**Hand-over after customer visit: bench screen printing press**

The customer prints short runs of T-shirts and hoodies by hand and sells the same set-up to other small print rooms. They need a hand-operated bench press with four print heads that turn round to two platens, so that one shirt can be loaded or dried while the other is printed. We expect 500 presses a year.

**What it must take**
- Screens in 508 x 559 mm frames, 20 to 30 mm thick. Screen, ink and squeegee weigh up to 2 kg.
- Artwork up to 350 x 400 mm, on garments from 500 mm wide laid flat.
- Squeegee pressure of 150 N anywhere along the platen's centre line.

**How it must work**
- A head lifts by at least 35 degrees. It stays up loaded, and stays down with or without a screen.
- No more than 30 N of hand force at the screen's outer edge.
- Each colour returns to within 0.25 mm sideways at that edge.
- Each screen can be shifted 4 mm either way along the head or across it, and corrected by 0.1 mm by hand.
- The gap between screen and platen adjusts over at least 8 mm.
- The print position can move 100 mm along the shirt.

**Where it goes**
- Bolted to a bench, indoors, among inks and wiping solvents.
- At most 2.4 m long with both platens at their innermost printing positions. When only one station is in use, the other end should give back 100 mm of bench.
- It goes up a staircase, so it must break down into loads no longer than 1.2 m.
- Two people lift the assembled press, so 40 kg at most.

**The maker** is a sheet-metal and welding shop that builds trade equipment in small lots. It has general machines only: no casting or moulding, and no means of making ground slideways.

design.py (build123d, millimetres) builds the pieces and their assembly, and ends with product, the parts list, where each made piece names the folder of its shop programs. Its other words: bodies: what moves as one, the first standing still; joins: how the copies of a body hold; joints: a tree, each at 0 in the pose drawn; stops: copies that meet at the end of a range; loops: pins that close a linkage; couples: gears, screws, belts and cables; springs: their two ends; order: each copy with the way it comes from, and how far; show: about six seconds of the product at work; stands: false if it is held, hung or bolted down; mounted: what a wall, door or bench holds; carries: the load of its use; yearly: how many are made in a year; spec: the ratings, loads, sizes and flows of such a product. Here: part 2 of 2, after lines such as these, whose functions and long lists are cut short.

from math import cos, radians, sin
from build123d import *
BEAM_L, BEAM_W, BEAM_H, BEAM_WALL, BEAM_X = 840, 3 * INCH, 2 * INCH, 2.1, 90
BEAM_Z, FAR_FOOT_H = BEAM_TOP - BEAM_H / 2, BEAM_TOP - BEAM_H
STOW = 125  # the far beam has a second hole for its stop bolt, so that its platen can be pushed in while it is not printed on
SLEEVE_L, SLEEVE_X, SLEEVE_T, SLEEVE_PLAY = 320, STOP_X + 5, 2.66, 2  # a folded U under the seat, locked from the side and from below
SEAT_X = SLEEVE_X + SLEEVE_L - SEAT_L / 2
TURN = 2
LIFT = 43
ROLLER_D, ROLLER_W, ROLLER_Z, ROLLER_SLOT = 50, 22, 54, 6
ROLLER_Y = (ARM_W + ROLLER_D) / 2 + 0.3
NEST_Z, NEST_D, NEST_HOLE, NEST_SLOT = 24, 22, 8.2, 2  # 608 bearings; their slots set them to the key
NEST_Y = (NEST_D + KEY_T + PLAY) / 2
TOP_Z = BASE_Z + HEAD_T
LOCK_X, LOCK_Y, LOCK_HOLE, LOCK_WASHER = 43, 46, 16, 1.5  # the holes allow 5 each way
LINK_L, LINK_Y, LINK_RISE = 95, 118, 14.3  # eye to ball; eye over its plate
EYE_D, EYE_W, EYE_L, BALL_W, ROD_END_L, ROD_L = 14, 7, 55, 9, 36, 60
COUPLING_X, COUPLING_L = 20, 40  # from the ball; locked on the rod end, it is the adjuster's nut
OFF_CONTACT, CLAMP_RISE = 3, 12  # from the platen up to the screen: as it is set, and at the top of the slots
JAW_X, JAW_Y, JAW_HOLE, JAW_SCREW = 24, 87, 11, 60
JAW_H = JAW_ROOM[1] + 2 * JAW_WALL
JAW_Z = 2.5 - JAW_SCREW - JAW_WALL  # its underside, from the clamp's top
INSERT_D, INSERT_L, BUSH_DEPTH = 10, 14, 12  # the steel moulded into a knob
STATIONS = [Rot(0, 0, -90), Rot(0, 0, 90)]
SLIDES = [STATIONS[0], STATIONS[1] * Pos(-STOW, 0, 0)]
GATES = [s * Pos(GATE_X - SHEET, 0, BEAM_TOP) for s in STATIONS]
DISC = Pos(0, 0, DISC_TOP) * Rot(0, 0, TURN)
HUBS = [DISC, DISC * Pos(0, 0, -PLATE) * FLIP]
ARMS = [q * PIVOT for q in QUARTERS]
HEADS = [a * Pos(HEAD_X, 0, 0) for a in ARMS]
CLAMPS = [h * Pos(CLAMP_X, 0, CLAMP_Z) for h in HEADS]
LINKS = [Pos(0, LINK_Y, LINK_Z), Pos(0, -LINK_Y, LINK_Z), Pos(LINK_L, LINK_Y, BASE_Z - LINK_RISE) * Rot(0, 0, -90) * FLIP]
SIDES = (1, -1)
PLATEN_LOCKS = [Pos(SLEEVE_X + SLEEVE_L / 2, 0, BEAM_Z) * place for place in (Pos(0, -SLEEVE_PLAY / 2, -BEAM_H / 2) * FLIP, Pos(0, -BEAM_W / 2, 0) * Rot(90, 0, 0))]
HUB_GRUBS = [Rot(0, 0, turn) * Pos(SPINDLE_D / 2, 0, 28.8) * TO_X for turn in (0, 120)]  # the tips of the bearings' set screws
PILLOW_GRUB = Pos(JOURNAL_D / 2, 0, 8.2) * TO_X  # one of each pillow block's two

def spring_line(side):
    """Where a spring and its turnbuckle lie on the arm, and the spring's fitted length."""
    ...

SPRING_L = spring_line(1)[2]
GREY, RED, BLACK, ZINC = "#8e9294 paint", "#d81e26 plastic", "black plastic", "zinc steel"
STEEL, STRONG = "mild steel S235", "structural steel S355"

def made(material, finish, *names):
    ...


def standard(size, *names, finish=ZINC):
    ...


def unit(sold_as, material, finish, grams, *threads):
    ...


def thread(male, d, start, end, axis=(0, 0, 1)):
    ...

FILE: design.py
def grub_thread(place, d, length):
    return {**thread(False, d, 0, length), "from": list(place.position), "to": list((place * Pos(0, 0, length)).position)}

def star_knob(name, size, d, length, colour, metal=ZINC):
    sold_as = f"seven-lobed star knob {size}, M{d}x{length} stud"
    return {f"{name} knob": unit(sold_as, "PA6-GF30", colour, size / 2),
            f"{name} stud": unit(sold_as, "steel", metal, round(d * d * (length + 20) / 160), thread(True, d, 0, -length))}


def bush_knob(name, size):
    sold_as = f"seven-lobed star knob {size}, M6 threaded bush"
    return {f"{name} knob": unit(sold_as, "PA6-GF30", RED, size / 2), f"{name} bush": unit(sold_as, "steel", ZINC, 6, thread(False, 6, 0, BUSH_DEPTH))}


PILLOW, HUB = "pillow block KP000, bore 10, with set screws", "black square flange bearing UCF204, with set screws"
ROLLER, ROD_END = "polyurethane wheel 50 x 22, plain bore 8", "male rod end SA6, thread M6, 36 to the centre"
pieces = {
    **made(STEEL, GREY, "Centre beam", "Near foot", "Far foot", "Nut plate", "Gate", "Platen sleeve", "Platen seat", "Disc", "Arm", "Arm spacer", "Heel cap"),
    **made(STEEL, ZINC, "Base plate", "Top plate", "Spring eye"),
    **made(STRONG, GREY, "Platen beam", "Far beam"), **made(STRONG, ZINC, "Cross bar"), **made(STRONG, "bright steel", "Spindle", "Axle"),
    **made("stainless steel 304", "stainless steel", "Index key"), **made("rubber NBR", "black rubber", "Heel pad"),
    **made("aluminium 6061-T6", "aluminium", "Clamp channel"), **made("aluminium 6063-T6", "aluminium", "Pressure bar"),
    **made("MDF", "#dad6e6 plastic", "Platen"),  # sold with its melamine faces
    **made("spring steel", ZINC, "Spring"),
    **dict.fromkeys(["Adjuster stud", "Side stud"], {"folder": "adjuster_stud", "material": "steel C45", "finish": ZINC}),
    **standard("ISO4017 M5x20", "Fork bolt"), **standard("ISO4017 M6x60", "Stop bolt"), **standard("ISO4017 M8x16", "Beam bolt"),
    **standard("ISO4017 M8x20", "Gate bolt", "Clamp bolt"), **standard("ISO4017 M8x25", "Spring eye bolt"),
    **standard("ISO4017 M10x45", "Hub bolt"), **standard("ISO4017 M10x20", "Heel bolt"), **standard("ISO7380 M6x55", "Rest screw"),
    **standard("ISO7380 M6x40", "Post"), **standard("ISO10642 M6x20", "Base screw"), **standard("ISO4026 M6x8", "Tilt screw"),
    **standard("TAPPING 4.2x13", "Platen screw"), **standard("BEARING 608", "Gate bearing inner", "Gate bearing outer"),
    **standard("ISO4032 M6", "Rest nut", "Post nut", "Ball seat nut", "Knob nut"), **standard("ISO4032 M8", "Gate nut", "Clamp nut"),
    **standard("ISO7040 M10", "Disc nut"), **standard("ISO7040 M8", "Tip nut", "Spring eye nut"), **standard("ISO7040 M5", "Fork nut"),
    **standard("ISO7040 M6", "Stop nut", "Pillow nut", "Outer eye nut", "Rod nut", "Ball nut"),
    **standard("ISO7089 M6", "Roller washer"), **standard("ISO7089 M8", "Beam washer", "Clamp washer"), **standard("ISO7089 M10", "Hub washer"),
    **star_knob("Lock", 50, 6, 12, RED), **bush_knob("Adjuster", 40), **bush_knob("Side", 50),  # the bushes are set on their studs with thread lock
    **star_knob("Clamp", 50, 8, JAW_SCREW, BLACK, "blackened steel"), **star_knob("Platen", 32, 8, 20, BLACK),
    **standard("ISO7380 M6x25", "Pillow screw", finish="blackened steel"),
    **standard("ISO4032 M6", "Roller nut", finish="blackened steel"), **standard("ISO4032 M6", "Inner eye nut"),  # both set with thread lock
    "Roller screw": unit("shoulder screw 8 x 25, M6, ISO 7379, 12.9", "alloy steel 12.9", "blackened steel", 17, thread(True, 6, -2.6, -11)),
    "Roller tyre": unit(ROLLER, "polyurethane", "#f0461e plastic", 32),
    "Roller hub": unit(ROLLER, "PA6", "#d8d4cc plastic", 14),
    "Gate shim": unit("shim ring 8 x 14 x 1, steel, DIN 988", "steel", "bright steel", 0.8),
    "Arm rest": unit("rubber bumper 38 x 20, steel washer moulded in, for M6", "rubber", "black rubber", 23),
    "Rest rivet nut": unit("blind rivet nut M6, flat head, sheet 0.5-3, steel", "steel", ZINC, 4, thread(False, 6, -7.5, -14)),
    "Clamp rivet nut": unit("blind rivet nut M8, flat head, sheet 3-5.5, steel", "steel", ZINC, 7, thread(False, 8, -11, -19)),
    "Weld nut": unit("hexagon weld nut M8, DIN 929", "mild steel", GREY, 5, thread(False, 8, 0, 6.5)),
    "Lock washer": unit("large or penny washer M6, 30 x 1.5, zinc steel", "mild steel", ZINC, 7.9),
    "Hub housing": unit(HUB, "cast iron", "#1c2224 paint", 538),
    "Hub ring": unit(HUB, "bearing steel 100Cr6", "bright steel", 72, *[grub_thread(grub, 6, 4) for grub in HUB_GRUBS]),
    "Hub grub": unit(HUB, "alloy steel", "blackened steel", 1, thread(True, 6, 0, -5)),
    "Pillow block": unit(PILLOW, "zinc", "black paint", 55),
    "Pillow ring": unit(PILLOW, "bearing steel 100Cr6", "blackened steel", 14, grub_thread(PILLOW_GRUB, 4, 2.5)),
    "Pillow grub": unit(PILLOW, "alloy steel", "blackened steel", 0.2, thread(True, 4, 0, -3)),
    "Bar pin": unit("slotted spring pin ISO 8752 3x20", "spring steel", ZINC, 0.7),
    "Turnbuckle": unit("turnbuckle M5, fork and closed eye, stainless, working load 1.3 kN", "stainless steel 304", "stainless steel", 45),
    "Swing eye": unit("swing bolt DIN 444 LB M6x55, threaded up to the eye", "steel 8.8", ZINC, 16, thread(True, 6, -8.5, -EYE_L)),
    "Rod end": unit(ROD_END, "steel", ZINC, 14, thread(True, 6, -ROD_END_L, -14, (1, 0, 0))),
    "Coupling nut": unit("hexagon coupling nut M6 x 40", "steel", ZINC, 19, thread(False, 6, 0, COUPLING_L)),  # set on the rod end with thread lock
    "Ball": unit(ROD_END, "bearing steel", "chrome", 5),
}

# Copies of a piece at each station or on each head, where there are several
PER = {"Beam washer": 3, "Beam bolt": 3, "Platen screw": 6, "Pillow screw": 4, "Pillow nut": 4,
       **dict.fromkeys(["Swing eye", "Inner eye nut", "Outer eye nut", "Knob nut", "Rod nut", "Rod end", "Coupling nut", "Ball", "Ball seat nut", "Ball nut"], 3),
       **{name: 2 for name in pieces if name.startswith(("Roller", "Gate ", "Lock", "Post", "Adjuster", "Fork", "Clamp ")) and name != "Clamp channel"},
       **dict.fromkeys(["Rest nut", "Weld nut", "Platen knob", "Platen stud", "Disc nut", "Hub grub", "Pillow block", "Pillow ring", "Pillow grub",
                        "Spring", "Turnbuckle", "Arm spacer", "Base screw", "Tilt screw", "Tip nut", "Bar pin"], 2)}
X, Y, Z = Vector(1, 0, 0), Vector(0, 1, 0), Vector(0, 0, 1)
bodies, joins, joints, stops, loops, couples, springs, order = {"frame": []}, [], [], [], [], [], [], []


def copies(k, *names):
    """The copies at station or head k: all of a name, or one of them as (name, index)."""
    picks = [(n, i) for name in names for n, i in ([name] if isinstance(name, tuple) else [(name, i) for i in range(PER.get(name, 1))])]
    return [f"{name}-{k * PER.get(name, 1) + i + 1}" for name, i in picks]


def point(frame, *place):
    return list((frame * Pos(*place)).position)


def way(frame, direction):
    return list((frame * Pos(direction)).position - frame.position)


def put(names, frame=Pos(), direction=Z, travel=60):
    return {"put": names, "from": way(frame, direction), "travel": travel}


def joint(name, kind, on, moved, frame, axis, **more):
    """A joint, and the body of the same name that it moves."""
    bodies[name] = moved
    joints.append({"name": name, "type": kind, "on": on, "moves": name, "at": point(frame, 0, 0, 0), "axis": way(frame, axis), **more})


def lead_screw(knob, slide, pitch, between):
    couples.append({"follows": slide, "drive": knob, "ratio": pitch / 360, "between": between})

def stop(name, value, between):
    stops.append({"joint": name, "at": value, "between": between})


joins += [["Near foot-1", "Centre beam-1", "weld"], ["Far foot-1", "Far beam-1", "weld"], ["Spindle-1", "Centre beam-1", "weld"]]  # all welds are MIG
order += [put(["Centre beam-1"]), put(["Near foot-1"], direction=-Z), put(["Spindle-1"], travel=80)]

for k, (station, slide, gate) in enumerate(zip(STATIONS, SLIDES, GATES)):
    def c(*names):
        return copies(k, *names)

    name, beam, locks = f"platen {k + 1}", ("Platen beam-1", "Far beam-1")[k], [f"platen lock {2 * k + i + 1}" for i in range(2)]
    joins += [[*c("Gate"), beam, "weld"], [*c("Nut plate"), beam, "weld"], [*c("Rest rivet nut"), beam, "crimp"],
              *[[copy, *c("Platen sleeve"), "weld"] for copy in c("Platen seat", "Weld nut")]]
    joint(name, "slide", "frame", c("Platen sleeve", "Platen seat", "Platen", "Platen screw", "Weld nut"), slide * Pos(SEAT_X, 0, BEAM_Z), X,
          range=[0, BEAM_X + BEAM_L - SLEEVE_X + STOW * k], after=dict.fromkeys(locks, 180), comes_out=True, holds_by=[*c(("Platen stud", 0)), beam])
    stop(name, 0, c("Platen sleeve", "Stop nut"))
    for i, (lock, place) in enumerate(zip(locks, PLATEN_LOCKS)):
        joint(lock, "screw", name, c(("Platen knob", i), ("Platen stud", i)), slide * place, Z, pitch=1.25, range=[0, 3300], comes_out=True)
    for i, side in enumerate(SIDES):
        joint(f"roller {2 * k + i + 1}", "hinge", "frame", c(("Roller hub", i), ("Roller tyre", i)), gate * Pos(-14, side * ROLLER_Y, ROLLER_Z), X)
        joint(f"gate bearing {2 * k + i + 1}", "hinge", "frame", c(("Gate bearing outer", i)), gate * Pos(-4, side * NEST_Y, NEST_Z), X)
    order += [{"group": f"beam {k + 1}", "steps": [
        put([beam]), put(c("Nut plate"), station, -X, 140), put(c("Gate")), *[put(["Far foot-1"], direction=-Z)] * k, put(c("Rest rivet nut")),
        put(c("Gate bolt"), gate, X), put(c("Gate shim"), gate, -X, 25), put(c("Gate bearing inner", "Gate bearing outer"), gate, -X, 25), put(c("Gate nut"), gate, -X, 25),
        {"group": f"rollers {k + 1}", "steps": [put(c("Roller screw")), put(c("Roller hub", "Roller tyre"), gate, X), put(c("Roller washer"), gate, X)]},
        put([f"@rollers {k + 1}"], gate, -X, 20), put(c("Roller nut"), gate, X),
        {"group": f"rest {k + 1}", "steps": [put(c("Arm rest")), put(c("Rest screw")), put(c(("Rest nut", 0)), direction=-Z), put(c(("Rest nut", 1)), direction=-Z)]},
        put([f"@rest {k + 1}"]), put(c("Stop bolt"), travel=70), put(c("Stop nut"), direction=-Z, travel=20)]},
        put([f"@beam {k + 1}"], station, X, 150), put(c("Beam washer")), put(c("Beam bolt")),
        {"group": name, "steps": [put(c("Platen sleeve")), put(c("Platen seat")), *[put(c(("Weld nut", i)), slide * place) for i, place in enumerate(PLATEN_LOCKS)],
                                  put(c("Platen")), put(c("Platen screw"), direction=-Z)]},
        put([f"@{name}"], station, X, 560), *[put(c(("Platen knob", i), ("Platen stud", i)), slide * place, travel=30) for i, place in enumerate(PLATEN_LOCKS)]]


def all_heads(*names):
    return [copy for k in range(4) for copy in copies(k, *names)]


joint("carousel", "hinge", "frame", ["Disc-1", "Hub housing-1", "Hub housing-2", *all_heads(
    "Hub bolt", "Heel bolt", "Hub washer", "Disc nut", "Spring eye", "Spring eye bolt", "Spring eye nut", "Pillow block", "Pillow screw", "Pillow nut", "Spring")], DISC, Z)
# The hub bolts stay slack until the disc is on the spindle and lies level on two blocks; the bearings then line themselves up
order += [{"group": "disc", "steps": [
    put(["Disc-1"]), *[put(copies(k, "Hub housing", "Hub ring", "Hub grub"), hub) for k, hub in enumerate(HUBS)], put(all_heads("Hub washer", "Spring eye")),
    put(all_heads("Hub bolt", "Heel bolt", "Spring eye bolt")), put(all_heads("Disc nut", "Spring eye nut"), direction=-Z)]}, put(["@disc"], travel=90)]

REACH, SHIFT = 6.7, 5  # travel of one fore-and-aft adjuster, and of the side adjuster
JAW_RISE = -19 - JAW_Z - JAW_H
for k, (arm, head, clamp) in enumerate(zip(ARMS, HEADS, CLAMPS)):
    def c(*names):
        return copies(k, *names)

    n = k + 1
    lift, plate, height, jaw = f"arm {n}", f"top plate {n}", f"off-contact {n}", f"pressure bar {n}"
    joins += [*[[copy, *c("Arm"), "weld"] for copy in c("Axle", "Heel cap", "Index key", "Arm spacer")], [*c("Heel pad", "Heel cap"), "glue"], [*c("Cross bar", "Top plate"), "weld"]]
    # Two arms are lowered at the near station, and two at the far one with its platen drawn out.
    joint(lift, "hinge", "carousel", c("Arm", "Heel cap", "Heel pad", "Axle", "Index key", "Pillow ring", "Pillow grub", "Turnbuckle", "Fork bolt", "Fork nut", "Base plate",
                                       "Arm spacer", "Base screw", "Lock washer", ("Post", 0), ("Post nut", 0), ("Ball", 1), ("Ball seat nut", 1), ("Ball nut", 1)),
          arm, Y, range=[0, LIFT], after={"carousel": -TURN - 90 * (k % 2), **({"platen 2": STOW} if k > 1 else {})})
    stop(lift, 0, [*c("Heel pad"), "Disc-1"])
    stop(lift, LIFT, [*c("Arm"), f"Arm rest-{k // 2 + 1}"])
    slack = {f"lock {2 * k + i + 1}": 90 for i in range(2)}
    locked = c(("Lock washer", 0), "Top plate")
    left, right, cross = (head * link for link in LINKS)

    def eye(j):
        return ("Swing eye", j), ("Inner eye nut", j), ("Outer eye nut", j)

    def ball(j):
        return ("Ball", j), ("Ball seat nut", j), ("Ball nut", j)

    def screw(j):
        return *[(f"Adjuster {part}", j) if j < 2 else f"Side {part}" for part in ("knob", "bush", "stud")], ("Knob nut", j), ("Rod nut", j)

    # Three screw links place the top plate on the base plate; each turns in its swing eye and screws into the nut on its rod end.
    joint(f"side eye {n}", "hinge", lift, c(*eye(2), *ball(0)), cross, Z)
    joint(f"side link {n}", "slide", f"side eye {n}", c(("Rod end", 2), ("Coupling nut", 2)), cross, X, range=[-SHIFT, SHIFT], holds_by=locked)
    joint(f"side knob {n}", "hinge", f"side eye {n}", c(*screw(2)), cross, X, range=[-360 * SHIFT, 360 * SHIFT], after=slack)
    lead_screw(f"side knob {n}", f"side link {n}", -1, c(("Coupling nut", 2), "Side stud"))
    for j, (hand, link, post) in enumerate((("left", left, f"side eye {n}"), ("right", right, lift))):
        joint(f"{hand} rod end {n}", "hinge", post, c(("Rod end", j), ("Coupling nut", j)), link * Pos(LINK_L, 0, 0), Z)
        joint(f"{hand} link {n}", "slide", f"{hand} rod end {n}", c(*eye(j)), link, -X, range=[-REACH, REACH], holds_by=locked)
        joint(f"{hand} knob {n}", "hinge", f"{hand} link {n}", c(*screw(j)), link, X, range=[-360 * REACH, 360 * REACH], after=slack)
        lead_screw(f"{hand} knob {n}", f"{hand} link {n}", -1, c(("Coupling nut", j), ("Adjuster stud", j)))
    joint(plate, "hinge", f"right link {n}", c("Top plate", "Cross bar", "Tilt screw", ("Post", 1), ("Post nut", 1), *ball(2)), right, Z)
    loops += [{"between": [f"left link {n}", plate], "at": point(left, 0, 0, 0), "axis": way(head, Z)},
              {"between": [f"side link {n}", plate], "at": point(cross, LINK_L, 0, 0), "axis": way(head, Z)}]
    joint(height, "slide", plate, c("Clamp channel", "Clamp bolt", "Clamp washer", "Clamp nut", "Clamp rivet nut"), clamp, Z,
          range=[-OFF_CONTACT, CLAMP_RISE - OFF_CONTACT], holds_by=c("Clamp channel", "Top plate"))
    joint(jaw, "slide", height, c("Pressure bar", "Bar pin"), clamp * Pos(JAW_X, 0, JAW_Z), Z, range=[-1, JAW_RISE])
    for i, side in enumerate(SIDES):
        m = 2 * k + i + 1
        joint(f"lock {m}", "screw", lift, c(("Lock knob", i), ("Lock stud", i)), head * Pos(LOCK_X, side * LOCK_Y, TOP_Z), Z,
              pitch=1, range=[0, 2900], comes_out=True)
        joint(f"clamp knob {m}", "hinge", jaw, c(("Clamp knob", i), ("Clamp stud", i), ("Tip nut", i)), clamp * Pos(JAW_X, side * JAW_Y, 0), Z,
              range=[-288, 288 * JAW_RISE])
        joins += [[*c(("Clamp rivet nut", i), "Clamp channel"), "crimp"], [*c(("Fork bolt", i), "Base plate"), "linked"], [*c(("Bar pin", i), "Pressure bar"), "press"]]
        spring = arm * spring_line(side)[0]
        springs.append({"copy": f"Spring-{m}", "from": ["carousel", point(spring, 0, 0, 0)], "to": [lift, point(spring, 0, 0, SPRING_L)]})

    lead_screw(f"clamp knob {2 * k + 1}", jaw, 1.25, c(("Clamp rivet nut", 0), ("Clamp stud", 0)))
    couples.append({"follows": f"clamp knob {2 * k + 2}", "drive": jaw, "ratio": 360 / 1.25, "between": c(("Clamp stud", 1), ("Clamp rivet nut", 1))})

    def link_steps(j, link):
        knob, bush, stud, outer, inner = screw(j)
        return {"group": f"link {n}.{j + 1}", "steps": [
            put(c(stud)), put(c(outer), link, -X, 25), put(c(knob, bush), link, -X, 20), put(c(("Swing eye", j)), link, X, 80), put(c(inner), link, X, 80),
            put(c(("Inner eye nut", j)), link, -Z), put(c(("Coupling nut", j)), link, X, 30), put(c(("Rod end", j), ("Ball", j)), link, X, 30)]}

    order += [{"group": lift, "steps": [
        put(c("Arm")), put(c("Axle"), arm, Y, 100), put(c("Heel cap"), direction=-Z), put(c("Index key"), arm, -Z), put(c("Arm spacer"), arm),
        put(c("Heel pad"), direction=-Z), put(c("Base plate"), arm), put(c("Base screw"), arm), put(c(("Post", 0)), arm, -Z), put(c(("Post nut", 0)), arm),
        {"group": plate, "steps": [put(c("Top plate")), put(c("Cross bar"), arm), put(c("Tilt screw"), arm, -X, 20), put(c(("Post", 1)), arm), put(c(("Post nut", 1)), arm, -Z), put(c(("Ball seat nut", 2)), arm, -Z)]},
        put([f"@{plate}"], arm), put(c("Lock washer"), arm), put(c("Lock knob", "Lock stud"), arm),
        link_steps(2, cross), put([f"@link {n}.3"], arm, -Z, 70), put(c(("Ball nut", 2)), arm, -Z), put(c(("Outer eye nut", 2)), arm),
        put(c(("Ball seat nut", 0), ("Ball seat nut", 1)), arm), link_steps(0, left), put([f"@link {n}.1"], arm), link_steps(1, right), put([f"@link {n}.2"], arm),
        put(c(("Ball nut", 0), ("Ball nut", 1)), arm), put(c(("Outer eye nut", 0), ("Outer eye nut", 1)), arm, -Z),
        put(c("Clamp channel"), arm, X), put(c("Clamp bolt"), arm, X), put(c("Clamp washer"), arm, -X, 14), put(c("Clamp nut"), arm, -X, 14),
        put(c("Clamp rivet nut"), arm), put(c("Clamp knob", "Clamp stud"), arm, Z, 70), {"put": c("Tip nut"), "path": [way(arm, -Z * 10), way(arm, X * 40)]},
        put(c("Pressure bar"), arm, Y, 260), put(c("Bar pin"), arm, X, 30),
        put(c(("Pillow block", 0), ("Pillow ring", 0), ("Pillow grub", 0)), arm, Y, 30), put(c(("Pillow block", 1), ("Pillow ring", 1), ("Pillow grub", 1)), arm, -Y, 30)]},
        put([f"@{lift}"]), put(c("Pillow screw"), travel=30), put(c("Pillow nut"), direction=-Z, travel=15)]

for k, arm in enumerate(ARMS):
    for i, side in enumerate(SIDES):
        fork = arm * spring_line(side)[1]
        order += [put(copies(k, ("Turnbuckle", i)), fork, X, 20), put(copies(k, ("Fork bolt", i)), fork, Z, 25), put(copies(k, ("Fork nut", i)), fork, -Z, 15),
                  put(copies(k, ("Spring", i)), arm)]

product = {
    "name": "Four-colour two-station screen printing press",
    "yearly": 500,
    "pieces": pieces, "bodies": bodies, "joins": joins, "joints": joints, "stops": stops, "loops": loops, "couples": couples, "springs": springs, "order": order,
    "stands": False, "mounted": ["Near foot-1", "Far foot-1"],  # bolted to the bench for printing
    "carries": [{"on": ["Platen-1"], "newtons": 150}],  # the squeegee
    "spec": {"grams": 40000, "loads": [{"on": "Clamp channel-1", "newtons": 15}]},  # a screen, which the springs also lift
    "show": [{"move": {"carousel": -TURN, "lock 1": 90, "lock 2": 90}, "seconds": 0.5}, {"move": {"arm 1": LIFT}, "seconds": 0.9},
             {"move": {"left knob 1": -720, "side knob 1": -720}, "seconds": 0.8}, {"move": {"lock 1": 0, "lock 2": 0}, "seconds": 0.3}, {"move": {"arm 1": 0}, "seconds": 0.8},
             {"move": {"carousel": -TURN - 90}, "seconds": 1.3}, {"move": {"arm 2": LIFT}, "seconds": 0.9}, {"move": {"arm 2": 0}, "seconds": 0.8}],
}
